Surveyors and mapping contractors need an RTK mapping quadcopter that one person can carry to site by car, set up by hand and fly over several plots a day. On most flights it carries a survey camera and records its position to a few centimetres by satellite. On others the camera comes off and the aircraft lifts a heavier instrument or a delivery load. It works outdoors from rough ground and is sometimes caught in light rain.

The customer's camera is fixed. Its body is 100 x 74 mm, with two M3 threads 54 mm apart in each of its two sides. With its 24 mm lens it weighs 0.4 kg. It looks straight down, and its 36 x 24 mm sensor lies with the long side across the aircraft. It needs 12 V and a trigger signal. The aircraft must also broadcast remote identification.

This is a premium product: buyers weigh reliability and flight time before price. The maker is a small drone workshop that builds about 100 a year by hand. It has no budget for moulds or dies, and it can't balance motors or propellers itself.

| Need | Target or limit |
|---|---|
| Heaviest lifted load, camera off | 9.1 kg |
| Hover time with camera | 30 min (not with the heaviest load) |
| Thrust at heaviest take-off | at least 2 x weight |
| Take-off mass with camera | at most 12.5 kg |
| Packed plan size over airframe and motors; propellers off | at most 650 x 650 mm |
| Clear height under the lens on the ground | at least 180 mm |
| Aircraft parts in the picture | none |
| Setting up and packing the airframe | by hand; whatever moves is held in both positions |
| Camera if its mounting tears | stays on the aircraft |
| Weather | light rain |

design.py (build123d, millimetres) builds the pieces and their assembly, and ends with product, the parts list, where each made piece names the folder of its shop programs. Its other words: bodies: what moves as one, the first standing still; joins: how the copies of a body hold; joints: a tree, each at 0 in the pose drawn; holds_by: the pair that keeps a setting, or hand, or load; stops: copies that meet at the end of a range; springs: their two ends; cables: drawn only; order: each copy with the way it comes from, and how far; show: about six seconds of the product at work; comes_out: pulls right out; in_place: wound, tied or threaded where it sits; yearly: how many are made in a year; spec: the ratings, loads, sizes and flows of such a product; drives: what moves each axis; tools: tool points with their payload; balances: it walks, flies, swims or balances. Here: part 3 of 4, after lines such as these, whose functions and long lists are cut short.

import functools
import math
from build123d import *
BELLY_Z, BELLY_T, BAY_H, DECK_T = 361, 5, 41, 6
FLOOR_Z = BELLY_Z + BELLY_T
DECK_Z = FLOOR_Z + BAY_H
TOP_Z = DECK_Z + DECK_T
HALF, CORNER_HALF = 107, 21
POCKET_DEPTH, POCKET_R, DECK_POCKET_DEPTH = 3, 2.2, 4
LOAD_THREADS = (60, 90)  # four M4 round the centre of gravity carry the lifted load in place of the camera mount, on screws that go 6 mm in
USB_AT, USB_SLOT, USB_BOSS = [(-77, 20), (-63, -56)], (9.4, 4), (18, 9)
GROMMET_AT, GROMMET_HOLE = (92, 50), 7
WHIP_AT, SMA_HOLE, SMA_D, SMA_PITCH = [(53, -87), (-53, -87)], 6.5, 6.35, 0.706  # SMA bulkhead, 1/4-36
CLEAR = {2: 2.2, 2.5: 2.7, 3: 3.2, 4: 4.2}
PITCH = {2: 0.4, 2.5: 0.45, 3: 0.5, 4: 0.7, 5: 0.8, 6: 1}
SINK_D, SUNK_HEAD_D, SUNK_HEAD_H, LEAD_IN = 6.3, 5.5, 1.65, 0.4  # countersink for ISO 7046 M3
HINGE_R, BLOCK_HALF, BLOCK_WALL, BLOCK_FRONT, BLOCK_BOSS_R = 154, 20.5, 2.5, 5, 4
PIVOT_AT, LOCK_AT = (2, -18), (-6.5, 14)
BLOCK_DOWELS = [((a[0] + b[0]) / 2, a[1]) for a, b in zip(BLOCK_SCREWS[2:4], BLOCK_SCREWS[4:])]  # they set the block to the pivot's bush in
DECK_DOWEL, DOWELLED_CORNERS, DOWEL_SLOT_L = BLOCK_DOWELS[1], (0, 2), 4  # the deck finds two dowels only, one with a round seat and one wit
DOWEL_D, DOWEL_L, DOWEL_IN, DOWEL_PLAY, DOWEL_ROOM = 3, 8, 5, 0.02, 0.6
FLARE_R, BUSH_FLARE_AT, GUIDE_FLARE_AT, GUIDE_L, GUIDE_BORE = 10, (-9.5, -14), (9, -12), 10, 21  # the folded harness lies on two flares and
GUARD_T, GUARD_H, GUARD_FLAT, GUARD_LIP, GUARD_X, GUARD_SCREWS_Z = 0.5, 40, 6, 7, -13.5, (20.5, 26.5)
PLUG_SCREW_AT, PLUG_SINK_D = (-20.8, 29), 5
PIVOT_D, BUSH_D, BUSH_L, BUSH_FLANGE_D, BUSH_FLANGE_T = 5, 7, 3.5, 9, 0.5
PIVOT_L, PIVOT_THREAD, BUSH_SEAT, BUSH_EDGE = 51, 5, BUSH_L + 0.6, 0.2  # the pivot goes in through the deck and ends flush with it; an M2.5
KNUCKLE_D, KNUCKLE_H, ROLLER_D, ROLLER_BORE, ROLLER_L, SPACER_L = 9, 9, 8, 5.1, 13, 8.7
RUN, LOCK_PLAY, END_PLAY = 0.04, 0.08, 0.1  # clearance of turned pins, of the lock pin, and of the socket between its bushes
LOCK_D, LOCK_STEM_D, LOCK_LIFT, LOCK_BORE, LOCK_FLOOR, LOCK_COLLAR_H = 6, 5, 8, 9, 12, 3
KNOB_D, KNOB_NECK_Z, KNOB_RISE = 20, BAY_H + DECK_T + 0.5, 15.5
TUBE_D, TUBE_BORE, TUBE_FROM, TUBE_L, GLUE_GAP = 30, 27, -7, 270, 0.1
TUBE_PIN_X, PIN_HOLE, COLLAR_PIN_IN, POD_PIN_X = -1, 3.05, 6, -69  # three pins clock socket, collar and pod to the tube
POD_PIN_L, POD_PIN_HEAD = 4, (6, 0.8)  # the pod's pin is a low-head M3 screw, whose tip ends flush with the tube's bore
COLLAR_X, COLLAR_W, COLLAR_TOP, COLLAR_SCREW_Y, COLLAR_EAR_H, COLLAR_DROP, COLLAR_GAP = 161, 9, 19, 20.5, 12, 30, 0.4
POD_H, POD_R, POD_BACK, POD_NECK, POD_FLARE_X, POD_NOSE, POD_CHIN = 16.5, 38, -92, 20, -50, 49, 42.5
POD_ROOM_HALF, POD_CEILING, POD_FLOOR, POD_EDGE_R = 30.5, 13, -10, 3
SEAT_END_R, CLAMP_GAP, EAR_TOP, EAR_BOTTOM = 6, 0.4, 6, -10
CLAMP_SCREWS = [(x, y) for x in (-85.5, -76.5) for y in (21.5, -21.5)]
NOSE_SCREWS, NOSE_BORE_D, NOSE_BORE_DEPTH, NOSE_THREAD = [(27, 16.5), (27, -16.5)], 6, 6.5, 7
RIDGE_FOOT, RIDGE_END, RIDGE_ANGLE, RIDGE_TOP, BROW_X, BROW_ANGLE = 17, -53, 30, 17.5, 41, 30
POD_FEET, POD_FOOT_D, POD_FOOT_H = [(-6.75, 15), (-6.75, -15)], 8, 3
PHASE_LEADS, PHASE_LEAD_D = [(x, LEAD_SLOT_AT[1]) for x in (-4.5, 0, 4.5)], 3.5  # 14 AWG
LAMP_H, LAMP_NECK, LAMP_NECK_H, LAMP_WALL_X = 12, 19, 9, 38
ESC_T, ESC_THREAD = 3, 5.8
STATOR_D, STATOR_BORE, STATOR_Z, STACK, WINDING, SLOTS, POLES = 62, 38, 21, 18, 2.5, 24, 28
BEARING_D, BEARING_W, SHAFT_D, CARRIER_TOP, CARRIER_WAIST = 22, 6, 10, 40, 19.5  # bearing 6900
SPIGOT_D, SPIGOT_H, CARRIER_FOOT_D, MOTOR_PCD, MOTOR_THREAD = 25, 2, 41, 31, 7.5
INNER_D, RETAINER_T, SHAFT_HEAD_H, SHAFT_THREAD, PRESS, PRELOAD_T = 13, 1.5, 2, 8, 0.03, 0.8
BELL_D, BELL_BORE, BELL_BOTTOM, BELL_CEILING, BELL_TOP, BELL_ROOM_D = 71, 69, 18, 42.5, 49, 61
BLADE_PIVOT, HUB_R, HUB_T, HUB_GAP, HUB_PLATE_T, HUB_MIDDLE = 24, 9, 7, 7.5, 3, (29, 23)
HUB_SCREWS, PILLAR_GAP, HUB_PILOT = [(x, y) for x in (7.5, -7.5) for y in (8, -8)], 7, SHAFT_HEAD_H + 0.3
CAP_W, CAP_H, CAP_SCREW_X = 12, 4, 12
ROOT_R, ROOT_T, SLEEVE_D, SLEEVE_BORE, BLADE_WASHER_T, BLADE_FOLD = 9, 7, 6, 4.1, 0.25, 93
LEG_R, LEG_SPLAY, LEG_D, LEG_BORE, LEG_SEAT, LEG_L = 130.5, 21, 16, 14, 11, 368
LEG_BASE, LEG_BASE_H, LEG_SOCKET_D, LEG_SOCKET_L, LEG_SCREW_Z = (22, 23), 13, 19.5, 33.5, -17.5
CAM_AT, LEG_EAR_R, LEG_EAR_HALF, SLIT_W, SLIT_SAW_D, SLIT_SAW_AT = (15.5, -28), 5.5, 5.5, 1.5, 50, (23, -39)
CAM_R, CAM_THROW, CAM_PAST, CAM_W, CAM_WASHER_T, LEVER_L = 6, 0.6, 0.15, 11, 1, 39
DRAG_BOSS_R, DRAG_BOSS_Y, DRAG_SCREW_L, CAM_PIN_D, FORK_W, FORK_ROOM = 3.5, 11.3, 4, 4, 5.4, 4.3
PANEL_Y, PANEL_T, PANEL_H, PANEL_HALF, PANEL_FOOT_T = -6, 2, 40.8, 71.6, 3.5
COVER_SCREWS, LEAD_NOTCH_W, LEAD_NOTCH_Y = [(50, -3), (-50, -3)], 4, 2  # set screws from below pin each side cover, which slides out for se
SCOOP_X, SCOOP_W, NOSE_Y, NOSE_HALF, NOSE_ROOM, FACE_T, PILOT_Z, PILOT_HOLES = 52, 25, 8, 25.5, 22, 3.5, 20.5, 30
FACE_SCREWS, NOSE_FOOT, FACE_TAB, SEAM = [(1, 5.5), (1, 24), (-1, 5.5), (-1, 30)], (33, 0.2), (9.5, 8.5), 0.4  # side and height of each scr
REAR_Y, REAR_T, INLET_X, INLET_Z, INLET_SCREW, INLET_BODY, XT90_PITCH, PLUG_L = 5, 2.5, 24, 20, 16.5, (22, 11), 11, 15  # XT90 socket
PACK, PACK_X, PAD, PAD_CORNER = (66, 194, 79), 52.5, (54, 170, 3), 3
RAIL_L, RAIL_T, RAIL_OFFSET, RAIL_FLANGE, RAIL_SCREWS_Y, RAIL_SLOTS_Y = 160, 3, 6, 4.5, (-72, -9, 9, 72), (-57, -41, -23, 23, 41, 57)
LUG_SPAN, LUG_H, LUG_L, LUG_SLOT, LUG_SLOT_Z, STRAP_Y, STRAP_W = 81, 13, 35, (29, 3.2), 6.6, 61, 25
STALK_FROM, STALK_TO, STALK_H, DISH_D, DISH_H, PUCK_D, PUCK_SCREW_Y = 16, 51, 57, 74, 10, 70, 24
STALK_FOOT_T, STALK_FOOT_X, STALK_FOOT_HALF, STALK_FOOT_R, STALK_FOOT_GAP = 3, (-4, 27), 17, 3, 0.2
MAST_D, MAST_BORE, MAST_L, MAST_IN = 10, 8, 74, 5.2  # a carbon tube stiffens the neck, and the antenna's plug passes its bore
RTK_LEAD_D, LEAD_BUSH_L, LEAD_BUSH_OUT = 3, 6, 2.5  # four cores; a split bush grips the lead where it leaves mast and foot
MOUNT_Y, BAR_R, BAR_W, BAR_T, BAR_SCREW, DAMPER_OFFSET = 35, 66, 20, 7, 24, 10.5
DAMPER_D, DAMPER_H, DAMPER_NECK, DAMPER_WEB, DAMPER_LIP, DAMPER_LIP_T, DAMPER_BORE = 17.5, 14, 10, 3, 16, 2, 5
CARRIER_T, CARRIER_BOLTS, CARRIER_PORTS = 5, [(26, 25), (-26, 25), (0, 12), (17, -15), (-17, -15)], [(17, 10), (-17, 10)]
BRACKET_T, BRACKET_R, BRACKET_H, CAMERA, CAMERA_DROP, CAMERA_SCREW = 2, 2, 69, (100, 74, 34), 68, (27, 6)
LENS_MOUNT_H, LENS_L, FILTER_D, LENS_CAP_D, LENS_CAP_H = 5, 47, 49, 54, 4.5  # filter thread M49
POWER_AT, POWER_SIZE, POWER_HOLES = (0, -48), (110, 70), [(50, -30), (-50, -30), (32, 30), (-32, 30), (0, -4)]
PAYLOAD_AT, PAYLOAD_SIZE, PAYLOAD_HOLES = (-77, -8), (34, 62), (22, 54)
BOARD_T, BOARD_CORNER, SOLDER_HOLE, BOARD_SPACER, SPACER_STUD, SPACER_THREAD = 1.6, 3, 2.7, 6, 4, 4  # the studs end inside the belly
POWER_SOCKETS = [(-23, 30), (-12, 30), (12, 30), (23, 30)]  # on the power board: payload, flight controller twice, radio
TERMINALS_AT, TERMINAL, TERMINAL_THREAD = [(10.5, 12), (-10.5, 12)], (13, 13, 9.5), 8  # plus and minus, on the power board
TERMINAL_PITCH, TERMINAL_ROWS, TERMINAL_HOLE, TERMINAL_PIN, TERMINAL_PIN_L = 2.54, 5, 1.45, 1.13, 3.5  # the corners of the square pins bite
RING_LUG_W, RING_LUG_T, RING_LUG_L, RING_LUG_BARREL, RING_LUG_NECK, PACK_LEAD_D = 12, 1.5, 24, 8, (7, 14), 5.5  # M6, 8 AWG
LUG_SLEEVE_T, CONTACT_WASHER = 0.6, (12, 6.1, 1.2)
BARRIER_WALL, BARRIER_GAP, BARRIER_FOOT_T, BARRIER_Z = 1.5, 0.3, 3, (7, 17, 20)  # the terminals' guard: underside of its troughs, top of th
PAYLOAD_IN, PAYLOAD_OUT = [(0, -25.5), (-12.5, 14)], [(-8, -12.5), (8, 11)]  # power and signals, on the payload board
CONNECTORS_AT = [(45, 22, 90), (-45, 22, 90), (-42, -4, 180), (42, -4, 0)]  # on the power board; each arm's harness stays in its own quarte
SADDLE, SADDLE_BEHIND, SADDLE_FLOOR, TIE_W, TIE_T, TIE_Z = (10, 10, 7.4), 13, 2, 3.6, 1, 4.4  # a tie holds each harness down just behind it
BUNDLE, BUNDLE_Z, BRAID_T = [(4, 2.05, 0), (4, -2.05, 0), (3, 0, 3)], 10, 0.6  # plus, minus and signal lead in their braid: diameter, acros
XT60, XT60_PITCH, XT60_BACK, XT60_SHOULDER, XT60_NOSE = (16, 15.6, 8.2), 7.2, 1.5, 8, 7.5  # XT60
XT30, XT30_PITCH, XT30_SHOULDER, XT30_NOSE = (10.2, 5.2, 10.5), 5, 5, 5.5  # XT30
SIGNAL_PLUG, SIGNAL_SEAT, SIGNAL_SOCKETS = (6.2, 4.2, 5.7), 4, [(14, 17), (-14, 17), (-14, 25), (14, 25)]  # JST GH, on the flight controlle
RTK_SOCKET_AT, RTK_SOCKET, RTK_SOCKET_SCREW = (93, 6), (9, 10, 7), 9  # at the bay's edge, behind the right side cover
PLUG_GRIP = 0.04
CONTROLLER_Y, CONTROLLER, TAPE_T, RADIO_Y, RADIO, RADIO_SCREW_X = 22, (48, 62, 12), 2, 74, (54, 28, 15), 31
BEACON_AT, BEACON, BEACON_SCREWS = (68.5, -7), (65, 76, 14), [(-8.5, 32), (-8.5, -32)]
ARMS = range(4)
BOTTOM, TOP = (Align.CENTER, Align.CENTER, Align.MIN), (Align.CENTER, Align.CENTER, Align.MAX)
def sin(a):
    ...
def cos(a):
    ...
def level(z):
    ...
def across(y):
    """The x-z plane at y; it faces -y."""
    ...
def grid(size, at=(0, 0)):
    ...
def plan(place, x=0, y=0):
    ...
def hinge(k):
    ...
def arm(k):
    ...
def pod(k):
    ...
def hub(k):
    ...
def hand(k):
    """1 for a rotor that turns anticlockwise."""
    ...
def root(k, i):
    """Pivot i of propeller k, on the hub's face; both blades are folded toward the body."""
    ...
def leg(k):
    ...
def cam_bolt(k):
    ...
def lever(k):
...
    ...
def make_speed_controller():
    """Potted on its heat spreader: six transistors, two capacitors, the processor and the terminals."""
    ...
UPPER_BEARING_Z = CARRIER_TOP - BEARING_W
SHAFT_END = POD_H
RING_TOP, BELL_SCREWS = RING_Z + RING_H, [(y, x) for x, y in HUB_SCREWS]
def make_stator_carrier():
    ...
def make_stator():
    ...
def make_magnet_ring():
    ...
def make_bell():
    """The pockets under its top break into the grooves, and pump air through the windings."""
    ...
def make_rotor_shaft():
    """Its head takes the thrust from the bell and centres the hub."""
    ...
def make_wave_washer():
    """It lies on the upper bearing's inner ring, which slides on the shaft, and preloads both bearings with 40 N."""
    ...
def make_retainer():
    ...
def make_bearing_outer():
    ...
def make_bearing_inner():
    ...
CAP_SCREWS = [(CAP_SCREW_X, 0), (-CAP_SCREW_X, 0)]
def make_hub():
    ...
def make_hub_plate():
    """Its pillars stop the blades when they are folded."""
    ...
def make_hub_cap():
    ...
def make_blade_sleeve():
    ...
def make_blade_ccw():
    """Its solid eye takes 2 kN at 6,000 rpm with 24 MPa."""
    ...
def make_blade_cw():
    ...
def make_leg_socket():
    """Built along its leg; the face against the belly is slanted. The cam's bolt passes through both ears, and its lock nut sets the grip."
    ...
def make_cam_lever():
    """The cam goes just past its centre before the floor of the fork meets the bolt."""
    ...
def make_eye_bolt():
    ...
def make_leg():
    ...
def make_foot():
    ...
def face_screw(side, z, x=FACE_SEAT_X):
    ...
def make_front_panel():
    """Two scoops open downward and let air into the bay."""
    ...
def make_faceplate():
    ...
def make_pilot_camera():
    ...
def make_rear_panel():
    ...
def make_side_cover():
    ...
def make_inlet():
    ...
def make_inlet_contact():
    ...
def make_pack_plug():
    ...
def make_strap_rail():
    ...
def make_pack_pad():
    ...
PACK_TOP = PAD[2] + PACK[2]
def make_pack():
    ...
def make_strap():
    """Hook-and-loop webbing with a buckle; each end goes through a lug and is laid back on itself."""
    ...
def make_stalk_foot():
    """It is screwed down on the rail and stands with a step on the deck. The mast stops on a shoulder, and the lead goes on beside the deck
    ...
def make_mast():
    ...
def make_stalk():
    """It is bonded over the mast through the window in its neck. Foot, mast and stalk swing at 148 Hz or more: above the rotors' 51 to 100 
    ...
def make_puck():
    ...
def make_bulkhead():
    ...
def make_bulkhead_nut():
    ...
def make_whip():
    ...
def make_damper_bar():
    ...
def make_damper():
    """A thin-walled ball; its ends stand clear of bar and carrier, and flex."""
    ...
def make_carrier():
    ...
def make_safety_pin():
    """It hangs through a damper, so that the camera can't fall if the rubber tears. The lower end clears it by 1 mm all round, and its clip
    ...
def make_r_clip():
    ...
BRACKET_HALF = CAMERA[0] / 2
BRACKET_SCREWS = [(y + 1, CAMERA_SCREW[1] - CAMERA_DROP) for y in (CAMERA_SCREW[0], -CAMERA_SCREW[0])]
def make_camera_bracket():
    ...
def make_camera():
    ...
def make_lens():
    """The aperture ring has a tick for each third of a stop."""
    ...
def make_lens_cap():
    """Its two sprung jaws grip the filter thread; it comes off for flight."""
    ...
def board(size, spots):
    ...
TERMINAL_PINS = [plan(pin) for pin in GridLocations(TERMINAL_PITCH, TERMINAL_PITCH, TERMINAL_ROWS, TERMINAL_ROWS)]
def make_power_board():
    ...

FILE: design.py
def make_payload_board():
    with BuildPart() as part:
        add(board(PAYLOAD_SIZE, grid(PAYLOAD_HOLES)))
        holes(level(BOARD_T), [plan(Pos(*PAYLOAD_OUT[0]), side * XT30_PITCH / 2) for side in (1, -1)], SOLDER_HOLE, BOARD_T)
    return part.part


def xt60_section(x, inset=0):
    """Its round side, which is the minus pole's, keys it."""
    y, top = XT60[1] / 2 - inset, XT60[2] - inset
    return Plane.YZ.offset(x) * rounded([(-y, inset, 2.5), (y, inset), (y, top), (-y, top, 2.5)])


def make_arm_connector():
    """The origin lies between its two solder pins."""
    with BuildPart() as part:
        extrude(xt60_section(-XT60_BACK), XT60_BACK + XT60_SHOULDER)
        extrude(xt60_section(XT60_SHOULDER, 1), XT60_NOSE)
    return part.part


def make_arm_plug():
    with BuildPart() as part:
        extrude(xt60_section(XT60_SHOULDER), XT60[0])
        extrude(xt60_section(XT60_SHOULDER, 1 + PLUG_GRIP / 2), XT60_NOSE, mode=Mode.SUBTRACT)
        with Locations((XT60_SHOULDER + 12, 0, XT60[2])):
            Box(5, 10, 0.8, align=TOP, mode=Mode.SUBTRACT)
    return part.part


def xt30_section(z, inset=0):
    x, y = XT30[0] / 2 - inset, XT30[1] / 2 - inset
    return level(z) * rounded(both_sides([(-x, y), (x, y, 1.7)]))


def make_payload_socket():
    with BuildPart() as part:
        extrude(xt30_section(0), XT30_SHOULDER)
        extrude(xt30_section(XT30_SHOULDER, 0.7), XT30_NOSE)
    return part.part


def make_payload_plug():
    with BuildPart() as part:
        extrude(xt30_section(XT30_SHOULDER), XT30[2])
        extrude(xt30_section(XT30_SHOULDER, 0.7 + PLUG_GRIP / 2), XT30_NOSE, mode=Mode.SUBTRACT)
    return part.part


def make_signal_plug():
    with BuildPart() as part:
        Box(*SIGNAL_PLUG, align=BOTTOM)
    return part.part


def make_supply_terminal():
    with BuildPart() as part:
        Box(*TERMINAL, align=BOTTOM)
        with Locations(*TERMINAL_PINS):
            Box(TERMINAL_PIN, TERMINAL_PIN, TERMINAL_PIN_L, align=TOP)
        holes(level(TERMINAL[2]), [(0, 0)], 6, TERMINAL_THREAD)
    return part.part


def make_ring_lug():
    """Its barrel, crimped to the lead, points to -y."""
    with BuildPart() as part:
        prism(level(0), both_sides([(RING_LUG_W / 2, RING_LUG_W / 2, 5.9), (RING_LUG_W / 2, -RING_LUG_NECK[0]), (RING_LUG_BARREL / 2, -RING_LUG_NECK[1])], "y"), RING_LUG_T)
        with BuildSketch(across(-RING_LUG_L / 2)), Locations((0, RING_LUG_BARREL / 2)):
            Circle(RING_LUG_BARREL / 2)
        extrude(amount=RING_LUG_L / 2)
        holes(level(RING_LUG_T), [(0, 0)], 6.4, RING_LUG_T)
    return part.part


def make_lug_sleeve():
    """Shrunk over the barrel and its mouth."""
    r, start, end = RING_LUG_BARREL / 2, -RING_LUG_NECK[1], -RING_LUG_L
    wall = [(r, start), (r + LUG_SLEEVE_T, start), (r + LUG_SLEEVE_T, end - 0.3), (r - 0.3, end - 2), (r - 0.3 - LUG_SLEEVE_T, end - 2), (r, end)]
    with BuildPart() as part:
        revolve(level(r) * rounded(wall), Axis((0, 0, r), (0, 1, 0)))
    return part.part


def make_terminal_guard():
    """Two troughs keep the lugs from turning and lie between them and the board; a spine stands between plus and minus, higher than their screws."""
    (x, y), (low, high, top), screw_at = TERMINALS_AT[0], BARRIER_Z, POWER_HOLES[-1]
    wide, narrow = TERMINAL[0] / 2 + BARRIER_GAP, RING_LUG_BARREL / 2 + LUG_SLEEVE_T + BARRIER_GAP
    rows = [(wide, y + TERMINAL[1] / 2), (wide, y - RING_LUG_NECK[0]), (narrow, y - RING_LUG_NECK[1]), (narrow, y - RING_LUG_L - 1)]
    with BuildPart() as part:
        prism(level(low), both_sides([(x + half + BARRIER_WALL, b) for half, b in rows], "y"), high - low)
        prism(level(0), both_sides([(x - half, b) for half, b in rows[:3]] + [(x - narrow, screw_at[1] - 5)], "y"), top)
        for side in (1, -1):
            trough = [(side * x + i * half, b) for i in (1, -1) for half, b in rows[::i]]
            prism(level(TERMINAL[2] - LUG_SLEEVE_T - BARRIER_GAP), trough, top, Mode.SUBTRACT)
            with Locations((side * x, y)):
                Box(2 * wide, 2 * wide, top, align=BOTTOM, mode=Mode.SUBTRACT)
        holes(level(top), [screw_at], 3.3, top)
        holes(level(top), [screw_at], 6.4, top - BARRIER_FOOT_T)
    return part.part


def make_tie_mount():
    """The harness runs along x, and the tie through a tunnel above the screw."""
    with BuildPart() as part:
        Box(*SADDLE, align=BOTTOM)
        fillet(part.edges().filter_by(Axis.Z), 1.5)
        holes(level(SADDLE[2]), [(0, 0)], CLEAR[3], SADDLE[2])
        holes(level(SADDLE[2]), [(0, 0)], 6.2, SADDLE[2] - SADDLE_FLOOR)
        with Locations(level(TIE_Z + TIE_T)):
            Box(TIE_W + 0.4, SADDLE[1], TIE_T + 0.3, align=TOP, mode=Mode.SUBTRACT)
    return part.part


def make_cable_tie():
    """Drawn tight round the braid of the three leads."""
    (power, out, _), _, (signal, _, up) = BUNDLE
    side, shoulder, crown = SADDLE[1] / 2, out + power / 2 + BRAID_T, BUNDLE_Z + up + signal / 2 + BRAID_T
    with BuildPart() as part:
        with BuildSketch(Plane.YZ):
            for t, mode in ((TIE_T, Mode.ADD), (0, Mode.SUBTRACT)):
                add(rounded(both_sides([(side + t, TIE_Z + TIE_T - t, t), (side + t, SADDLE[2]), (shoulder + t, BUNDLE_Z + 1.5, 2 + t), (1.2 + t / 2, crown + t, 1.5 + t)], "y")), mode=mode)
        extrude(amount=TIE_W / 2, both=True)
        with Locations((0, side, SADDLE[2] + 1.5)):
            Box(TIE_W + 2, 4, 5, align=(Align.CENTER, Align.MIN, Align.CENTER))
    return part.part


def make_antenna_socket():
    with BuildPart() as part:
        Box(*RTK_SOCKET, align=BOTTOM)
        with BuildSketch():
            SlotCenterToCenter(2 * RTK_SOCKET_SCREW, 7, rotation=90)
        extrude(amount=SADDLE_FLOOR)
        holes(level(SADDLE_FLOOR), [(0, RTK_SOCKET_SCREW), (0, -RTK_SOCKET_SCREW)], CLEAR[3], SADDLE_FLOOR)
        with Locations(level(RTK_SOCKET[2])):
            Box(SIGNAL_PLUG[0] - PLUG_GRIP, SIGNAL_PLUG[1] - PLUG_GRIP, SIGNAL_SEAT, align=TOP, mode=Mode.SUBTRACT)
    return part.part


def make_board_spacer():
    with BuildPart() as part:
        with BuildSketch():
            RegularPolygon(2.5, 6, major_radius=False)
        extrude(amount=BOARD_SPACER)
        Cylinder(1.5, SPACER_STUD, align=TOP)
        holes(level(BOARD_SPACER), [(0, 0)], 3, SPACER_THREAD + 0.5)
    return part.part


def make_controller_tape():
    with BuildPart() as part:
        Box(CONTROLLER[0] - 4, CONTROLLER[1] - 4, TAPE_T, align=BOTTOM)
    return part.part


def make_flight_controller():
    with BuildPart() as part:
        with BuildSketch():
            RectangleRounded(*CONTROLLER[:2], 4)
        extrude(amount=CONTROLLER[2])
        with BuildSketch(level(CONTROLLER[2])), Locations((0, -8)):
            RectangleRounded(38, 38, 3)
        extrude(amount=22)
        with Locations(level(CONTROLLER[2])), Locations(*SIGNAL_SOCKETS):
            Box(SIGNAL_PLUG[0] - PLUG_GRIP, SIGNAL_PLUG[1] - PLUG_GRIP, SIGNAL_SEAT, align=TOP, mode=Mode.SUBTRACT)
    return part.part


def make_radio():
    with BuildPart() as part:
        Box(*RADIO, align=BOTTOM)
        with BuildSketch():
            SlotCenterToCenter(2 * RADIO_SCREW_X, 8)
        extrude(amount=PANEL_FOOT_T)
        with Locations((0, 0, RADIO[2])), GridLocations(4, 0, 11, 1):
            Box(2, RADIO[1], 2, align=TOP, mode=Mode.SUBTRACT)
        holes(level(PANEL_FOOT_T), [(RADIO_SCREW_X, 0), (-RADIO_SCREW_X, 0)], CLEAR[3], PANEL_FOOT_T)
    return part.part


def make_service_socket():
    with BuildPart() as part:
        Box(13, 8, 4, align=BOTTOM)
        with BuildSketch():
            SlotOverall(9, 3.4)
            SlotOverall(8.3, 2.6, mode=Mode.SUBTRACT)
        extrude(amount=-BELLY_T)
    return part.part


def make_beacon_cover():
    w, l, h = BEACON
    with BuildPart() as part:
        prism(Plane.XZ, [(-w / 2, 0), (w / 2, 0), (w / 2, -h, 2), (6 - w / 2, -h, 8)], l / 2, both=True)
        prism(Plane.XZ, [(2 - w / 2, 0), (w / 2 - 2, 0), (w / 2 - 2, 2 - h), (7.5 - w / 2, 2 - h, 6)], l / 2 - 2, Mode.SUBTRACT, both=True)
        with Locations(*BEACON_SCREWS):
            Box(8, 9, h - 1, align=TOP)
        holes(level(0), BEACON_SCREWS, 2.3, 10)
        with Locations((GROMMET_AT[0] - BEACON_AT[0], l / 2, -3)):
            Box(10, 6, 7, align=TOP, mode=Mode.SUBTRACT)
    return part.part


def make_beacon():
    with BuildPart() as part:
        with Locations((12, 6)):
            Box(34, 40, 7, align=BOTTOM)
        with Locations((GROMMET_AT[0] - BEACON_AT[0], 30, 2.5)):
            Box(8, 14, 5.5, align=BOTTOM)
    return part.part


def make_grommet():
    t = BELLY_T - POCKET_DEPTH
    with BuildPart() as part:
        turned([(2.2, -1.5), (5, -1.5, 1), (5, 0), (GROMMET_HOLE / 2, 0), (GROMMET_HOLE / 2, t), (5, t), (5, t + 1.5, 1), (2.2, t + 1.5)])
    return part.part


# ---------------------------------------------------------------- standard parts

def screw(d, length, head, key, key_top):
    """A shank below z = 0, a head through corners (radius, z), and a hexagon socket; key 0 gives a cross recess."""
    tip = 0.12 * d
    with BuildPart() as part:
        turned([(0, -length), (d / 2 - tip, -length), (d / 2, tip - length), *head, (0, head[-1][1])])
        with BuildSketch(level(key_top)):
            if key:
                RegularPolygon(key / 2, 6, major_radius=False)
            else:
                Rectangle(0.9 * d, 0.22 * d)
                Rectangle(0.22 * d, 0.9 * d)
        extrude(amount=-0.38 * d, mode=Mode.SUBTRACT)
    return part.part


def cap_screw(d, length):
    r, key = {2: (1.9, 1.5), 2.5: (2.25, 2), 3: (2.75, 2.5)}[d]
    return screw(d, length, [(d / 2, 0), (r, 0), (r, 0.9 * d), (r - 0.08 * d, d)], key, d)


def button_screw(d, length):
    r, h, key = {2.5: (2.35, 1.4, 1.5), 3: (2.85, 1.65, 2), 4: (3.8, 2.2, 2.5), 6: (5.25, 3.3, 4)}[d]
    return screw(d, length, [(d / 2, 0), (r, 0), (r, 0.15 * h), (0.9 * r, 0.42 * h), (0.42 * r, h)], key, h)


def low_screw(length):
    d, h = POD_PIN_HEAD
    return screw(3, length, [(1.5, 0), (d / 2, 0), (d / 2, h - 0.2), (d / 2 - 0.2, h)], 1.5, h)


def sunk_screw(length):
    return screw(3, length, [(1.5, -SUNK_HEAD_H), (SUNK_HEAD_D / 2, (SUNK_HEAD_D - SINK_D) / 2), (SUNK_HEAD_D / 2, 0)], 0, 0)


def pan_screw(d, length):
    r, h = {2.2: (2.1, 1.8), 2.9: (2.75, 2.4), 3: (2.8, 2.4)}[d]
    return screw(d, length, [(d / 2, 0), (r, 0), (r, 0.5 * h), (0.6 * r, h)], 0, h)


def set_screw(d, length):
    return screw(d, length, [(d / 2, 0)], 0.45 * d, 0)


def lock_nut(d):
    flats, hexagon, height = {3: (5.5, 2.4, 4), 4: (7, 3.2, 5)}[d]
    with BuildPart() as part:
        with BuildSketch():
            RegularPolygon(flats / 2, 6, major_radius=False)
        extrude(amount=hexagon)
        with Locations(level(hexagon)):
            Cone(0.47 * flats, 0.4 * flats, height - hexagon, align=BOTTOM)
        holes(level(height), [(0, 0)], d, height)
    return part.part


def dowel(d, length):
    with BuildPart() as part:
        Cylinder(d / 2, length, align=BOTTOM)
        chamfer(part.edges().filter_by(GeomType.CIRCLE), 0.1 * d)
    return part.part


def copies(piece, places):
    return [place * piece for place in places]


def each(frame, *places):
    """These places on each of the four arms in turn."""
    return [frame(k) * place for k in ARMS for place in places or [Pos()]]


def at_height(spots, z, turn=Rot()):
    return [Pos(x, y, z) * turn for x, y in spots]


UP_DOWN, TO_Y, TO_MINUS_Y, TO_X = Rot(180, 0, 0), Rot(-90, 0, 0), Rot(90, 0, 0), Rot(0, 90, 0)
ROOTS = [root(k, i) for k in ARMS for i in (0, 1)]
BLADE_MIDDLE = Pos(0, 0, BLADE_WASHER_T + ROOT_T / 2)
HUB_TOP = HUB_T + HUB_GAP + HUB_PLATE_T
BOARD_Z = FLOOR_Z + BOARD_SPACER
POWER = Pos(*POWER_AT, BOARD_Z)
PAYLOAD = Pos(*PAYLOAD_AT, BOARD_Z + BOARD_T) * Rot(0, 180, 0)
STRAPS = [pack * Pos(0, y, 0) * Rot(0, 0, turn) for pack, turn in zip(PACKS, (0, 180)) for y in (STRAP_Y, -STRAP_Y)]
CONNECTORS = [POWER * Pos(x, y, BOARD_T) * Rot(0, 0, a) for x, y, a in CONNECTORS_AT]
TERMINALS = [POWER * Pos(x, y, BOARD_T) for x, y in TERMINALS_AT]
RING_LUGS = [place * Pos(0, 0, TERMINAL[2]) for place in TERMINALS]
BARRIER_POST = BOARD_POSTS[len(POWER_HOLES) - 1]
PAYLOAD_SOCKET = PAYLOAD * Pos(*PAYLOAD_OUT[0], BOARD_T)
SIGNAL_PLUGS = [Pos(x, CONTROLLER_Y + y, FLOOR_Z + TAPE_T + CONTROLLER[2] - SIGNAL_SEAT) for x, y in SIGNAL_SOCKETS] + [Pos(*RTK_SOCKET_AT, FLOOR_Z + RTK_SOCKET[2] - SIGNAL_SEAT)]
STALK_SCREWS_AT = RAIL_SCREWS_AT[1:3]

if __name__ == "__main__":
    assembly = Compound(children=[
        Pos(0, 0, BELLY_Z) * make_belly(),  # Belly-1
        *copies(make_load_nut(), at_height(grid(LOAD_THREADS), BELLY_Z)),  # Load nut
        Pos(0, 0, DECK_Z) * make_deck(),  # Deck-1
        *copies(make_hinge_block(), each(hinge)),  # Hinge block
        *copies(dowel(DOWEL_D, DOWEL_L), each(hinge, *at_height(BLOCK_DOWELS, DOWEL_IN - DOWEL_L)) + at_height([DECK_SEAT_AT, DECK_SLOT_AT], DECK_Z - DOWEL_IN)),  # Block dowel
        *copies(sunk_screw(12), at_height(BELLY_SCREWS_AT, BELLY_Z, UP_DOWN) + at_height(DECK_SCREWS_AT, TOP_Z)),  # Frame screw
        *copies(make_hinge_guard(), each(hinge, Pos(GUARD_AT))),  # Hinge guard
        *copies(button_screw(2.5, 6), each(hinge, *[Pos(GUARD_X, -BLOCK_HALF - GUARD_T, z) * TO_MINUS_Y for z in GUARD_SCREWS_Z])),  # Guard screw
        *copies(set_screw(3, 6), each(hinge, Pos(PLUG_SCREW_AT[0], BLOCK_HALF - 1, PLUG_SCREW_AT[1]) * TO_Y)),  # Plug screw
        *copies(make_harness_bush(), each(hinge)),  # Harness bush
        *copies(make_pivot_bush(), each(hinge, Pos(*PIVOT_AT), Pos(*PIVOT_AT, BAY_H) * UP_DOWN)),  # Pivot bush
        *copies(make_pivot(), each(hinge, Pos(*PIVOT_AT, BAY_H + DECK_T - PIVOT_L))),  # Pivot
        *copies(make_pivot_spacer(), each(hinge, Pos(*PIVOT_AT, BUSH_FLANGE_T + KNUCKLE_H))),  # Pivot spacer
        *copies(make_pivot_roller(), each(hinge, Pos(*PIVOT_AT, BUSH_FLANGE_T + KNUCKLE_H + SPACER_L))),  # Pivot roller
        *copies(set_screw(2, 2), each(hinge, *[Pos(PIVOT_AT[0], PIVOT_AT[1] - (PIVOT_D - RUN) / 2 - 2, z) * TO_MINUS_Y for z in KNUCKLE_SCREWS_Z])),  # Pivot screw
        *copies(make_lock_pin(), each(hinge, Pos(*LOCK_AT))),  # Lock pin
        *copies(make_lock_spring(), each(hinge, Pos(*LOCK_AT, LOCK_FLOOR + LOCK_COLLAR_H))),  # Lock spring
        *copies(make_knob(), each(hinge, Pos(*LOCK_AT, KNOB_NECK_Z))),  # Knob
        *copies(make_arm_socket(), each(arm)),  # Arm socket
        *copies(make_arm_tube(), each(arm)),  # Arm tube
        *copies(make_harness_guide(), each(arm)),  # Harness guide
        *copies(dowel(DOWEL_D, DOWEL_L), each(hinge, TUBE_PIN)),  # Tube pin
        *copies(make_collar(), each(arm, Pos(COLLAR_X, 0, 0))),  # Collar
        *copies(dowel(DOWEL_D, DOWEL_L), each(arm, Pos(COLLAR_X, 0, 0) * COLLAR_PIN)),  # Collar pin
        *copies(make_collar_cap(), each(arm, Pos(COLLAR_X, 0, 0))),  # Collar cap
        *copies(pan_screw(2.9, 22), each(arm, *[Pos(COLLAR_X, y, COLLAR_EAR_H) for _, y in COLLAR_SCREWS])),  # Collar screw
        *copies(make_pod_top(), each(pod)),  # Pod top
        *copies(make_pod_bottom(), each(pod)),  # Pod bottom
        *copies(cap_screw(3, 16), each(pod, *at_height(CLAMP_SCREWS, EAR_TOP))),  # Pod screw
        *copies(cap_screw(3, 16), each(pod, *at_height(NOSE_SCREWS, NOSE_BORE_DEPTH - POD_H, UP_DOWN))),  # Nose screw
        *copies(low_screw(POD_PIN_L), each(pod, POD_PIN)),  # Pod pin
        *copies(make_lamp_lens(), each(pod)),  # Lamp lens
        *copies(make_lamp(), each(pod, Pos(POD_CHIN + 0.5, 0, LENS_TOP + 0.25 - LAMP_NECK_H / 2))),  # Lamp
        *copies(make_speed_controller(), each(pod, Pos(0, 0, POD_FLOOR))),  # Speed controller
        *copies(button_screw(3, 8), each(pod, *at_height(POD_FEET, POD_FLOOR + ESC_T))),  # Controller screw
        *copies(make_lead_seal(), each(pod)),  # Lead seal
        *copies(make_stator_carrier(), each(pod)),  # Stator carrier
        *copies(button_screw(3, 10), each(pod, *at_height(MOTOR_SCREWS, POD_CEILING, UP_DOWN))),  # Motor screw
        *copies(make_stator(), each(pod)),  # Stator
        *copies(make_bearing_outer(), each(pod, Pos(0, 0, POD_H), Pos(0, 0, UPPER_BEARING_Z))),  # Bearing outer ring
        *copies(make_bearing_inner(), each(pod, Pos(0, 0, POD_H), Pos(0, 0, UPPER_BEARING_Z))),  # Bearing inner ring
        *copies(make_wave_washer(), each(pod, Pos(0, 0, CARRIER_TOP))),  # Wave washer
        *copies(make_rotor_shaft(), each(pod)),  # Rotor shaft
        *copies(make_retainer(), each(pod, Pos(0, 0, POD_H - RETAINER_T))),  # Retainer
        *copies(button_screw(4, 8), each(pod, Pos(0, 0, POD_H - RETAINER_T) * UP_DOWN)),  # Retainer screw
        *copies(make_bell(), each(pod)),  # Bell
        *copies(make_magnet_ring(), each(pod)),  # Magnet ring
        *copies(make_hub(), each(hub)),  # Hub
        *copies(make_hub_plate(), each(hub, Pos(0, 0, HUB_T))),  # Hub plate
        *copies(cap_screw(3, 25), each(hub, *at_height(HUB_SCREWS, HUB_TOP))),  # Hub screw
        *copies(make_hub_cap(), each(hub, Pos(0, 0, HUB_TOP))),  # Hub cap
        *copies(button_screw(3, 10), each(hub, *at_height(CAP_SCREWS, HUB_TOP + CAP_H))),  # Cap screw
        *copies(make_blade_sleeve(), ROOTS),  # Blade sleeve
        *copies(ring(15, 6.2, BLADE_WASHER_T), [place * Pos(0, 0, z) for place in ROOTS for z in (0, BLADE_WASHER_T + ROOT_T)]),  # Blade washer
        *copies(button_screw(4, 16), [place * Pos(0, 0, HUB_GAP + HUB_PLATE_T) for place in ROOTS]),  # Blade screw
        *copies(make_blade_ccw(), [root(k, i) * BLADE_MIDDLE for k in (0, 2) for i in (0, 1)]),  # Blade CCW
        *copies(make_blade_cw(), [root(k, i) * BLADE_MIDDLE for k in (1, 3) for i in (0, 1)]),  # Blade CW
        *copies(make_leg_socket(), each(leg)),  # Leg socket
        *copies(button_screw(3, 10), at_height(LEG_SCREWS_AT, FLOOR_Z)),  # Leg socket screw
        *copies(pan_screw(3, DRAG_SCREW_L), each(leg, *[Pos(0, 0, LEG_SCREW_Z) * side * Pos(0, 0, LEG_D / 2 + DRAG_SCREW_L) for side in (TO_Y, TO_MINUS_Y)])),  # Leg drag screw
        *copies(make_eye_bolt(), each(lever, TO_Y)),  # Eye bolt
        *copies(ring(12, 4.3, CAM_WASHER_T), each(cam_bolt, Pos(0, -LEG_EAR_HALF, 0) * TO_MINUS_Y)),  # Cam washer
        *copies(lock_nut(4), each(cam_bolt, Pos(0, LEG_EAR_HALF, 0) * TO_Y)),  # Cam nut
        *copies(make_cam_lever(), each(lever)),  # Cam lever
        *copies(dowel(CAM_PIN_D, 10), each(lever, Pos(-5, 0, 0) * TO_X)),  # Cam pin
        *copies(make_leg(), each(leg, Pos(0, 0, -LEG_SEAT - LEG_L))),  # Leg
        *copies(make_foot(), each(leg, Pos(0, 0, -FOOT_END))),  # Foot
        FRONT * make_front_panel(),  # Front panel-1
        FRONT * make_faceplate(),  # Faceplate-1
        *copies(pan_screw(2.2, 6.5), [FRONT * face_screw(*at) for at in FACE_SCREWS]),  # Faceplate screw
        PILOT * make_pilot_camera(),  # Pilot camera-1
        *copies(cap_screw(2, 6), [PILOT * place for place in at_height(grid((PILOT_HOLES, PILOT_HOLES)), FACE_T - 2)]),  # Pilot camera screw
        REAR * make_rear_panel(),  # Rear panel-1
        *copies(make_side_cover(), SIDES),  # Side cover
        *copies(set_screw(3, 8), at_height(COVER_SCREWS_AT, BELLY_Z, UP_DOWN)),  # Cover screw
        *copies(button_screw(3, 12), at_height(PANEL_SCREWS_AT[:2] + RADIO_SCREWS_AT, FLOOR_Z + PANEL_FOOT_T)),  # Front screw
        *copies(button_screw(3, 8), at_height(PANEL_SCREWS_AT[2:], FLOOR_Z + PANEL_FOOT_T)),  # Panel screw
        *copies(make_inlet(), INLETS),  # Inlet
        *copies(make_inlet_contact(), [inlet * Pos(x, 0, 0) for inlet in INLETS for x in (XT90_PITCH / 2, -XT90_PITCH / 2)]),  # Inlet contact
        *copies(sunk_screw(6), [inlet * Pos(x, 0, 0) for inlet in INLETS for x in (INLET_SCREW, -INLET_SCREW)]),  # Inlet screw
        *copies(make_pack_plug(), INLETS),  # Pack plug

        *copies(make_strap_rail(), RAILS),  # Strap rail
        *copies(button_screw(3, 8), at_height([p for p in RAIL_SCREWS_AT if p not in STALK_SCREWS_AT], TOP_Z + RAIL_T)),  # Rail screw
        *copies(make_pack_pad(), PACKS),  # Pack pad
        *copies(make_pack(), [pack * Pos(0, 0, PAD[2]) for pack in PACKS]),  # Pack
        *copies(make_strap(), STRAPS),  # Strap
        STALK * make_stalk_foot(),  # Stalk foot-1
        MAST * make_mast(),  # Mast-1
        MAST * Pos(0, 0, -LEAD_BUSH_OUT) * ring(MAST_BORE + 0.1, RTK_LEAD_D, LEAD_BUSH_L),  # Lead bush-1
        STALK * make_stalk(),  # Stalk-1
        *copies(button_screw(3, 12), at_height(STALK_SCREWS_AT, TOP_Z + RAIL_T + STALK_FOOT_T)),  # Stalk screw
        PUCK * make_puck(),  # RTK antenna-1
        *copies(cap_screw(2.5, 8), [PUCK * Pos(0, y, -3) * UP_DOWN for y in (PUCK_SCREW_Y, -PUCK_SCREW_Y)]),  # Antenna screw
        *copies(make_bulkhead(), at_height(WHIP_AT, FLOOR_Z)),  # Bulkhead
        *copies(make_bulkhead_nut(), at_height(WHIP_AT, BELLY_Z)),  # Bulkhead nut
        *copies(make_whip(), at_height(WHIP_AT, BELLY_Z - 2)),  # Whip
        *copies(make_damper_bar(), BARS),  # Damper bar
        *copies(sunk_screw(12), at_height(BAR_SCREWS_AT, BELLY_Z - BAR_T, UP_DOWN)),  # Bar screw
        *copies(make_damper(), [MOUNT * place for place in at_height(DAMPERS_AT, CARRIER_T + DAMPER_H / 2)]),  # Damper
        MOUNT * make_carrier(),  # Carrier-1
        *copies(make_safety_pin(), SAFETIES),  # Safety pin
        *copies(make_r_clip(), CLIPS),  # R-clip
        MOUNT * make_camera_bracket(),  # Camera bracket-1
        *copies(button_screw(3, 16), [MOUNT * place for place in at_height(CARRIER_BOLTS, -BRACKET_T, UP_DOWN)]),  # Bracket bolt
        *copies(lock_nut(3), [MOUNT * place for place in at_height(CARRIER_BOLTS, CARRIER_T)]),  # Bracket nut
        SURVEY * make_camera(),  # Camera-1
        LENS * make_lens(),  # Lens-1
        LENS * Pos(0, 0, -LENS_L) * make_lens_cap(),  # Lens cap-1
        *copies(button_screw(3, 6), [MOUNT * Pos(i * (BRACKET_HALF + BRACKET_T), y, z) * Rot(0, 90 * i, 0) for i in (1, -1) for y, z in BRACKET_SCREWS]),  # Camera screw
        POWER * make_power_board(),  # Power board-1
        *copies(make_arm_connector(), CONNECTORS),  # Arm connector
        *copies(make_arm_plug(), CONNECTORS),  # Arm plug
        *copies(make_supply_terminal(), TERMINALS),  # Supply terminal
        *copies(make_ring_lug(), RING_LUGS),  # Ring lug
        *copies(make_lug_sleeve(), RING_LUGS),  # Lug sleeve
        *copies(ring(*CONTACT_WASHER), [place * Pos(0, 0, RING_LUG_T) for place in RING_LUGS]),  # Terminal washer
        *copies(button_screw(6, 10), [place * Pos(0, 0, RING_LUG_T + CONTACT_WASHER[2]) for place in RING_LUGS]),  # Terminal screw
        POWER * Pos(0, 0, BOARD_T) * make_terminal_guard(),  # Terminal guard-1
        Pos(*BARRIER_POST, BOARD_Z + BOARD_T + BARRIER_FOOT_T) * button_screw(3, 8),  # Terminal guard screw-1
        *copies(make_tie_mount(), SADDLES),  # Tie mount
        *copies(make_cable_tie(), SADDLES),  # Cable tie
        Pos(*RTK_SOCKET_AT, FLOOR_Z) * make_antenna_socket(),  # Antenna socket-1
        *copies(button_screw(3, 6), at_height(FLOOR_SCREWS_AT, FLOOR_Z + SADDLE_FLOOR)),  # Floor screw
        PAYLOAD * make_payload_board(),  # Payload board-1
        PAYLOAD_SOCKET * make_payload_socket(),  # Payload socket-1
        PAYLOAD_SOCKET * make_payload_plug(),  # Payload plug-1
        *copies(make_board_spacer(), at_height(BOARD_POSTS, FLOOR_Z)),  # Board spacer
        *copies(button_screw(3, 5), at_height([p for p in BOARD_POSTS if p != BARRIER_POST], BOARD_Z + BOARD_T)),  # Board screw
        Pos(0, CONTROLLER_Y, FLOOR_Z) * make_controller_tape(),  # Controller tape-1
        Pos(0, CONTROLLER_Y, FLOOR_Z + TAPE_T) * make_flight_controller(),  # Flight controller-1
        *copies(make_signal_plug(), SIGNAL_PLUGS),  # Signal plug
        Pos(0, RADIO_Y, FLOOR_Z) * make_radio(),  # Radio-1
        *copies(make_service_socket(), at_height(USB_AT, FLOOR_Z)),  # Service socket
        Pos(*BEACON_AT, BELLY_Z) * make_beacon_cover(),  # Beacon cover-1
        Pos(*BEACON_AT, BELLY_Z - BEACON[2] + 2) * make_beacon(),  # Beacon-1
        *copies(pan_screw(2.9, 13), at_height(BEACON_SCREWS_AT, FLOOR_Z)),  # Beacon screw
        Pos(*GROMMET_AT, BELLY_Z + POCKET_DEPTH) * make_grommet(),  # Grommet-1
    ])


def name(piece, k=0, count=1):
    """The names of one arm's copies of a piece."""
    return [f"{piece}-{k * count + i + 1}" for i in range(count)]


def one(piece, k=0):
    return f"{piece}-{k + 1}"


def every(piece, count):
    return name(piece, 0, count)


def point(place, x=0, y=0, z=0):
    return [round(v, 3) for v in (place * Pos(x, y, z)).position]


def way(place, x=0, y=0, z=0):
    return [round(v, 5) for v in ((place * Pos(x, y, z)).position - place.position).normalized()]


def put(names, place=Pos(), side=(0, 0, 1), travel=40, **more):
    return {"put": [names] if isinstance(names, str) else names, "from": way(place, *side), "travel": travel, **more}


def made(piece, material, finish, **more):
    return {piece: {"folder": piece.lower().replace(" ", "_"), "material": material, "finish": finish, **more}}


def bought(piece, what, material=None, finish=None, grams=None, **more):
    known = {"material": material, "finish": finish, "grams": grams}
    return {piece: {"bought": what, **{key: value for key, value in known.items() if value}, **more}}


def thread(d, start, end, male=False, pitch=None):
    return {"male": male, "d": d, "pitch": pitch or PITCH[d], "from": list(start), "to": list(end)}


def blade(k, i):
    return f"Blade {'CCW' if hand(k) > 0 else 'CW'}-{k // 2 * 2 + i + 1}"


def cable(d, colour, *stations):
    """Stations are (body, place, point, heading), the last two in that place's coordinates."""
    return {"d": d, "finish": f"{colour} rubber", "through": [[body, point(place, *at), way(place, *heading)] for body, place, at, heading in stations]}


def lead(d, colour, *stations):
    """A cable inside the frame, through stations (point, heading)."""
    return cable(d, colour, *[("frame", Pos(), at, heading) for at, heading in stations])


DOWN, UP, EAST, WEST, NORTH, SOUTH = (0, 0, -1), (0, 0, 1), (1, 0, 0), (-1, 0, 0), (0, 1, 0), (0, -1, 0)
ALLOY, STAINLESS, PIN_STEEL, NYLON = "aluminium 6061-T6", "stainless steel 303", "stainless steel 420", "PA12"
ANODISED, PRINTED, CARBON, BLACK = "#141416 anodised", "#232326 plastic", "#1d1d1f plastic", "blackened steel"
INLET, KIT = "XT90 panel socket 90 A with brass nuts", "survey camera 61 MP 12 V 6 W with 24 mm f/2.8 E-mount lens"
MOTOR = "propulsion unit X6 Plus for a 30 mm tube: balanced outrunner motor 6218, 150 rpm/V, 50 V 55 A peak, with its potted speed controller, LED lamp 1 W and leads"
PROPELLER = "folding propeller 24 x 8 in, right or left hand: paired blades of carbon-filled nylon on friction hinges, balanced on their hub"
MOTOR_PARTS = {  # copies in one unit, material, finish, grams
    "Pod top": (1, ALLOY, ANODISED), "Pod bottom": (1, ALLOY, ANODISED), "Nose screw": (2, "steel", "stainless steel"), "Lamp lens": (1, "PC", "clear"), "Lamp": (1, "FR4", "white plastic", 1),
    "Speed controller": (1, "FR4", "#1f4a2e plastic", 42), "Controller screw": (2, "steel", "stainless steel"), "Lead seal": (1, "silicone", "black rubber", 0.4), "Stator carrier": (1, ALLOY, "aluminium"),
    "Motor screw": (4, "steel", "stainless steel"), "Stator": (1, "electrical steel M270-35A", "copper", 205), "Bearing outer ring": (2, "steel", "steel", 6), "Bearing inner ring": (2, "steel", "steel", 3),
    "Wave washer": (1, "spring steel", "steel", 0.1), "Rotor shaft": (1, STAINLESS, "stainless steel"), "Retainer": (1, STAINLESS, "stainless steel"), "Retainer screw": (1, "steel", "stainless steel"),
    "Bell": (1, ALLOY, ANODISED), "Magnet ring": (1, "steel", "steel", 86)}
MOTOR_THREADS = {
    "Pod top": [thread(3, (x, y, 0), (x, y, NOSE_THREAD)) for x, y in NOSE_SCREWS] + [thread(3, (POD_PIN_X, 0, RIDGE_TOP), (POD_PIN_X, 0, TUBE_D / 2))],
    "Pod bottom": [thread(3, (x, y, 0), (x, y, EAR_BOTTOM)) for x, y in CLAMP_SCREWS] + [thread(3, (x, y, POD_FLOOR), (x, y, POD_FLOOR - ESC_THREAD)) for x, y in POD_FEET],
    "Stator carrier": [thread(3, (x, y, POD_H), (x, y, POD_H + MOTOR_THREAD)) for x, y in MOTOR_SCREWS],
    "Rotor shaft": [thread(4, (0, 0, SHAFT_END), (0, 0, SHAFT_END + SHAFT_THREAD))], "Bell": [thread(3, (x, y, BELL_TOP), (x, y, BELL_CEILING)) for x, y in BELL_SCREWS],
    **{piece: [thread(d, (0, 0, 0), (0, 0, -length), True)] for piece, d, length in (("Nose screw", 3, 16), ("Controller screw", 3, 8), ("Motor screw", 3, 10), ("Retainer screw", 4, 8))}}
HUB_PARTS = {
    "Hub": (1, ALLOY, ANODISED), "Hub plate": (1, ALLOY, ANODISED), "Hub cap": (1, "PA6", PRINTED), "Cap screw": (2, "steel", "stainless steel"), "Blade sleeve": (2, STAINLESS, "stainless steel"),
    "Blade washer": (4, "acetal (POM)", "white plastic"), "Blade screw": (2, "steel", "stainless steel")}
STACK_PITCH = 4.5


def unit(parts, k):
    return [copy for piece, (count, *_) in parts.items() for copy in name(piece, k, count)]


# The loop between each tie and its hinge, for the right side: turn to the left, radius (or length, if straight), rise
FRONT_LOOP = [(-105, 15, 3), (0, 8, 2), (175, 15, 4.5), (-115, 15, 0)]
REAR_LOOP = [(90, 17, 4), (0, 9, 3), (180, 16, 8), (0, 29.5, 0), (45, 16, -1.5)]
# The signal leads from the flight controller to the ties: place above the floor, heading
FRONT_SIGNAL = [((25, 39, 26.5), EAST), ((36, 28, 26.5), SOUTH), ((23, -9, 27), SOUTH), ((34, -20, 25), (1, 0, -0.2)), ((45, -9, 20.3), (0, 1, -0.28))]
REAR_SIGNAL = [((26, 47, 31), (1, 0, 0.25)), ((38, 34, 33), SOUTH), ((38, -34, 31), (0, -1, -0.15)), ((56, -52, 19.5), (1, 0, -0.2))]


def trail(place, side, legs):
    """Stations (place, slope) along straights and arcs, an arc in steps of 45 degrees at most."""
    places, slopes = [place], [0]
    for angle, size, rise in legs:
        count = max(math.ceil(abs(angle) / 45), 1)
        step = side * angle / count
        run = 2 * size * sin(abs(step) / 2) if angle else size
        places += [place := place * Rot(0, 0, step / 2) * Pos(run, 0, rise / count) * Rot(0, 0, step / 2) for _ in range(count)]
        slopes += [rise / count / run] * count
    return [(place, (before + after) / 2) for place, before, after in zip(places, slopes, slopes[1:] + slopes[-1:])]


def arm_harness(k):
    """The three leads are tied down together behind the plug, and only the loop beyond the tie moves: a fold draws 27 mm out of it, and it has 36 mm or more to give.
    They run in a braided sleeve, and pass the hinge one above the other."""
    body, side, out = f"arm {k + 1}", (1, -1, -1, 1)[k], []
    loop = trail(SADDLES[k] * Pos(0, 0, BUNDLE_Z), side, FRONT_LOOP if k < 2 else REAR_LOOP)
    signal = [("frame", Pos(0, 0, FLOOR_Z), (side * a, b, c), (side * u, v, w)) for (a, b, c), (u, v, w) in (FRONT_SIGNAL if k < 2 else REAR_SIGNAL)]
    for (d, aside, up), colour, pole, row in zip(BUNDLE, ("red", "black", "grey"), (1, -1, 0), (0, -1, 1)):
        lift, end = row * STACK_PITCH, XT60_SHOULDER + XT60[0]
        start = ([("frame", CONNECTORS[k], (end, pole * XT60_PITCH / 2, XT60[2] / 2), EAST)] if pole else
                 [("frame", SIGNAL_PLUGS[k], (0, 0, SIGNAL_PLUG[2]), UP), *signal, ("frame", CONNECTORS[k], (end, 0, XT60[2] + 1.8), (1, 0, -0.25))])
        out.append(cable(d, colour, *start, *[("frame", place, (0, aside, up), (1, 0, slope)) for place, slope in loop],
                         ("frame", hinge(k), (-30, 1 + 0.85 * aside, BAY_H / 2 + (up + lift) / 2 + 0.5), (1, -0.05 * aside, (lift - up - 1) / 40)),
                         ("frame", hinge(k), (BUSH_FLARE_AT[0], 1, BAY_H / 2 + lift), EAST),
                         (body, hinge(k), (GUIDE_FLARE_AT[0], 1, BAY_H / 2 + lift), EAST), (body, arm(k), (COLLAR_X, 1, lift), EAST), (body, pod(k), (-31.5, 6 * row, -2), EAST)))
    for x, y in PHASE_LEADS:
        low = POD_FLOOR + ESC_T + 5
        out.append(cable(PHASE_LEAD_D, "black", *[(body, pod(k), at, heading) for at, heading in (
            ((x, 0.5 - y, low), NORTH), ((x, y - 14, low), NORTH), ((x, y, low + 14), UP), ((x, y, STATOR_Z - WINDING), UP))]))
    for y, colour in ((1, "red"), (-1, "black")):
        out.append(cable(1.2, colour, (body, pod(k), (17, 3 + y, POD_FLOOR + ESC_T), (1, 0, 0.6)), (body, pod(k), (POD_CHIN - 0.3, 3 + y, -4.5), EAST)))
    return out


def pack_leads():
    """The inlets are wired to their lugs and to each other on the bench."""
    out = []
    for side, inlet in zip((1, -1), INLETS):
        for i, colour in ((1, "red"), (-1, "black")):
            x, top, plug = side * PACK_X + i * 7, TOP_Z + PACK_TOP - 12, (side * INLET_X + i * XT90_PITCH / 2, point(inlet, 0, 0, PLUG_L)[1], FLOOR_Z + INLET_Z)
            out.append(lead(PACK_LEAD_D, colour, ((x, -PACK[1] / 2 - 9, top), SOUTH), ((x - side * 4, -130, top - 25), (-0.3 * side, -0.25, -1)),
                            ((plug[0] + side * 5, plug[1] - 18, plug[2] + 20), (-0.35 * side, 0, -1)), (plug, NORTH)))
    y, z, outer, inner = point(INLETS[0], 0, 0, -21)[1], FLOOR_Z + INLET_Z, INLET_X + XT90_PITCH / 2, INLET_X - XT90_PITCH / 2
    for side, lug, colour in zip((1, -1), RING_LUGS, ("red", "black")):
        start, end = Vector(side * outer, y, z), Vector(point(lug, 0, -RING_LUG_L, RING_LUG_BARREL / 2))
        out.append(lead(PACK_LEAD_D, colour, (start, NORTH), ((start + end) / 2, (-2 * side, 1, 0.08)), (end, NORTH)))
    return out + [lead(PACK_LEAD_D, "red", *[((inner * cos(a), y + inner * sin(a), z + 3 * sin(a) ** 2), (-sin(a), cos(a), 0.15 * sin(2 * a))) for a in range(0, 181, 45)])]


def avionics_leads():
    front, z, floor, top = CONTROLLER_Y + CONTROLLER[1] / 2, FLOOR_Z + 10, FLOOR_Z + 2, FLOOR_Z + TAPE_T + CONTROLLER[2]
    half, radio, camera = CONTROLLER[0] / 2, RADIO_Y - RADIO[1] / 2, point(SURVEY, 0, 0, CAMERA[2])[2]
    sockets, (hole_x, hole_y) = [point(POWER, *at, BOARD_T) for at in POWER_SOCKETS], GROMMET_AT
    power_in, signals_in, signals_out = point(PAYLOAD, *PAYLOAD_IN[0]), point(PAYLOAD, *PAYLOAD_IN[1], -2), point(PAYLOAD, *PAYLOAD_OUT[1], BOARD_T)
    power_out = point(PAYLOAD_SOCKET, 0, 0, XT30_SHOULDER + XT30[2])
    return [
        *[lead(2.2, "red", (socket, UP), ((i * 18.5, -9.5, top + 10), (i * 0.55, 1, 0)), ((i * (half - 2), 1, top), DOWN)) for socket, i in zip(sockets[1:3], (-1, 1))],
        lead(2.5, "red", (sockets[0], UP), ((-31, -29, z + 12), (-1, -0.9, 0.15)), ((-50, -35, z + 9.5), (-1, 0, -0.15)), ((-68, -34, z + 7), (-1, 0.05, -0.1)), (power_in, DOWN)),
        lead(2, "red", (sockets[3], UP), ((27, -10, z + 6), (0.3, 1, 0)), ((28, 15, z - 3), NORTH), ((27, 45, z - 3), NORTH), ((22, radio, z - 3), NORTH)),
        lead(2.5, "grey", ((-half, 4, z - 5), WEST), ((-46, 2.5, z - 5.5), WEST), (signals_in, WEST)),
        lead(2, "grey", ((0, front, z), NORTH), ((0, radio, z), NORTH)),
        lead(2, "black", ((0, HALF + NOSE_Y - 12, FLOOR_Z + 11), SOUTH), ((0, RADIO_Y + RADIO[1] / 2, z), SOUTH)),
        *[lead(1.8, "black", ((i * RADIO[0] / 2, RADIO_Y - 8, z), (i, 0, 0)), ((i * 35, 56, z - 1), SOUTH), ((i * 32, 25, z), SOUTH), ((i * 33.5, -12, z + 3), (0, -1, 0.2)), ((i * 34, -36, z + 7.5), SOUTH), ((i * 46, -74, z + 10), (i * 0.5, -1, 0)),
               ((i * WHIP_AT[0][0], WHIP_AT[0][1], FLOOR_Z + 8), DOWN)) for i in (1, -1)],
        cable(RTK_LEAD_D, "black", ("frame", PUCK, (6, 0, 0), (-0.6, 0, -1)), ("frame", MAST, (0, 0, -LEAD_BUSH_OUT), DOWN), ("frame", SIDES[0], (0, LEAD_NOTCH_Y - 1.3, PANEL_H - 4.5), (0, -0.4, -1)),
              ("frame", Pos(), (101, 3, z + 13), (-0.7, 0.3, -1)), ("frame", SIGNAL_PLUGS[4], (0, 0, SIGNAL_PLUG[2]), DOWN)),
        lead(RTK_LEAD_D, "black", ((half, 20, floor + 1.6), EAST), ((52, 19.5, floor), (1, -0.1, 0)), ((RTK_SOCKET_AT[0] - RTK_SOCKET[0] / 2, RTK_SOCKET_AT[1], floor + 1), EAST)),
        lead(2, "black", ((-half, 36, z - 5), WEST), ((-55, 36, floor), WEST), ((-69, 34, floor), (-1, -0.3, 0)), ((USB_AT[0][0], USB_AT[0][1] + 4, floor), SOUTH)),
        lead(2, "black", ((-half, -2, z - 6), WEST), ((-45, -10, floor), (-1, -1, 0)), ((-57, -35, floor), (-0.2, -1, 0)), ((USB_AT[1][0], USB_AT[1][1] + 4, floor), SOUTH)),
        *[lead(1.4, colour, ((half, 32 - j, floor + 1.6 + i), EAST), ((78, 32 - j, floor + 4 + i), (1, 0, 0.1)), ((hole_x + j, hole_y - 7, FLOOR_Z + 7.5 + i), NORTH), ((hole_x + j, hole_y + i, FLOOR_Z + 0.5), DOWN),
               ((hole_x + j, hole_y + i, BELLY_Z), DOWN), ((hole_x + j, hole_y - 7, BELLY_Z - 7 - i), SOUTH), ((hole_x + j, BEACON_AT[1] + 37, BELLY_Z - 7 - i), SOUTH)) for i, j, colour in ((0.9, 0, "red"), (-0.5, 0.8, "black"), (-0.5, -0.8, "grey"))],
        *[lead(2.4, colour, ((power_out[0] + i, *power_out[1:]), DOWN), ((power_out[0] + i, power_out[1], BELLY_Z - 12), DOWN), ((-48 + i, -14 - i, 326), (1, 1, 0)), ((-22 + i, 30, 327), (0.3, 1, 0)), ((-15 + i, MOUNT_Y + 25, camera + 6), DOWN))
          for i, colour in ((XT30_PITCH / 2, "red"), (-XT30_PITCH / 2, "black"))],
        lead(3, "black", (signals_out, DOWN), ((-85, 0, BELLY_Z - 12), (0.1, -0.3, -1)), ((-58, -12, 320), (1, 0.3, -0.2)), ((-40, 20, 320), NORTH), ((-38, MOUNT_Y + 28, camera - 7), DOWN))]


def block_dowels(k):
    return name("Block dowel", k, 2) + [one("Block dowel", len(DOWELS_AT) + i) for i, dowelled in enumerate(DOWELLED_CORNERS) if dowelled == k]


def block_steps(k):
    h, dowels = hinge(k), block_dowels(k)
    return [put(one("Hinge block", k)), put(dowels[:2], side=DOWN), *[put(pin) for pin in dowels[2:]], put(one("Hinge guard", k), h, SOUTH), put(name("Guard screw", k, 2), h, SOUTH),
            put(one("Plug screw", k), h, NORTH), put(one("Harness bush", k), path=[[round(15 * v, 3) for v in way(h, *WEST)], [0, 0, BAY_H]])]


def arm_steps(k):
    """The unit's leads and plugs go ahead of it through the tube."""
    a, n = arm(k), k + 1
    return [put(one("Arm socket", k)), put(one("Harness guide", k), a, EAST, 70), put(one("Arm tube", k), a, EAST, 60), put(one("Tube pin", k), side=DOWN),
            {"group": f"collar {n}", "steps": [put(one("Collar", k)), put(one("Collar pin", k), a)]}, put(f"@collar {n}", a, DOWN), put(one("Collar cap", k), a), put(name("Collar screw", k, 2), a),
            put(unit(MOTOR_PARTS, k), a, EAST, 60), put(one("Pod pin", k), a, travel=15), put(name("Pod screw", k, 4), a)]


def plugging_steps(k):
    """The arm lies on the bench beside its corner while its leads are passed through the block, plugged in and tied down."""
    return [{"group": f"arm {k + 1}", "steps": arm_steps(k)}, put(one("Arm plug", k), path=[[round(9 * v, 3) for v in way(CONNECTORS[k], *EAST)], [0, 0, BAY_H]]), put(one("Signal plug", k)),
            {"put": [one("Cable tie", k)], "in_place": "tied"}]


def hanging_steps(k):
    """With the deck screwed down and the lock lifted, the arm slides in between both bushes; the pivot then goes down through deck, knuckles and rings."""
    h, lifted = hinge(k), {one(piece, k): [0, 0, LOCK_LIFT] for piece in ("Lock pin", "Knob")}
    return [put(f"@arm {k + 1}", h, EAST, 25, aside=lifted), put(one("Pivot spacer", k), h, SOUTH, 20), put(one("Pivot roller", k), h, SOUTH, 20), put(one("Pivot", k), travel=55),
            put(name("Pivot screw", k, 2), h, SOUTH, 10)]


def propeller_steps(k):
    return [put([*unit(HUB_PARTS, k), blade(k, 0), blade(k, 1)], pod(k)), put(name("Hub screw", k, 4), pod(k))]


def leg_steps(k):
    place, screws = leg(k), name("Leg drag screw", k, 2)
    return [put(one("Leg", k), place, DOWN), put(one("Foot", k), place, DOWN), put(screws[0], place, NORTH, 8), put(screws[1], place, SOUTH, 8),
            put(one("Cam washer", k), place, SOUTH, 10), put(one("Eye bolt", k), place, SOUTH, 25), put(one("Cam nut", k), place, NORTH, 10),
            put(one("Cam lever", k), lever(k), (0, -1, -1), 18), put(one("Cam pin", k), lever(k), EAST, 12)]
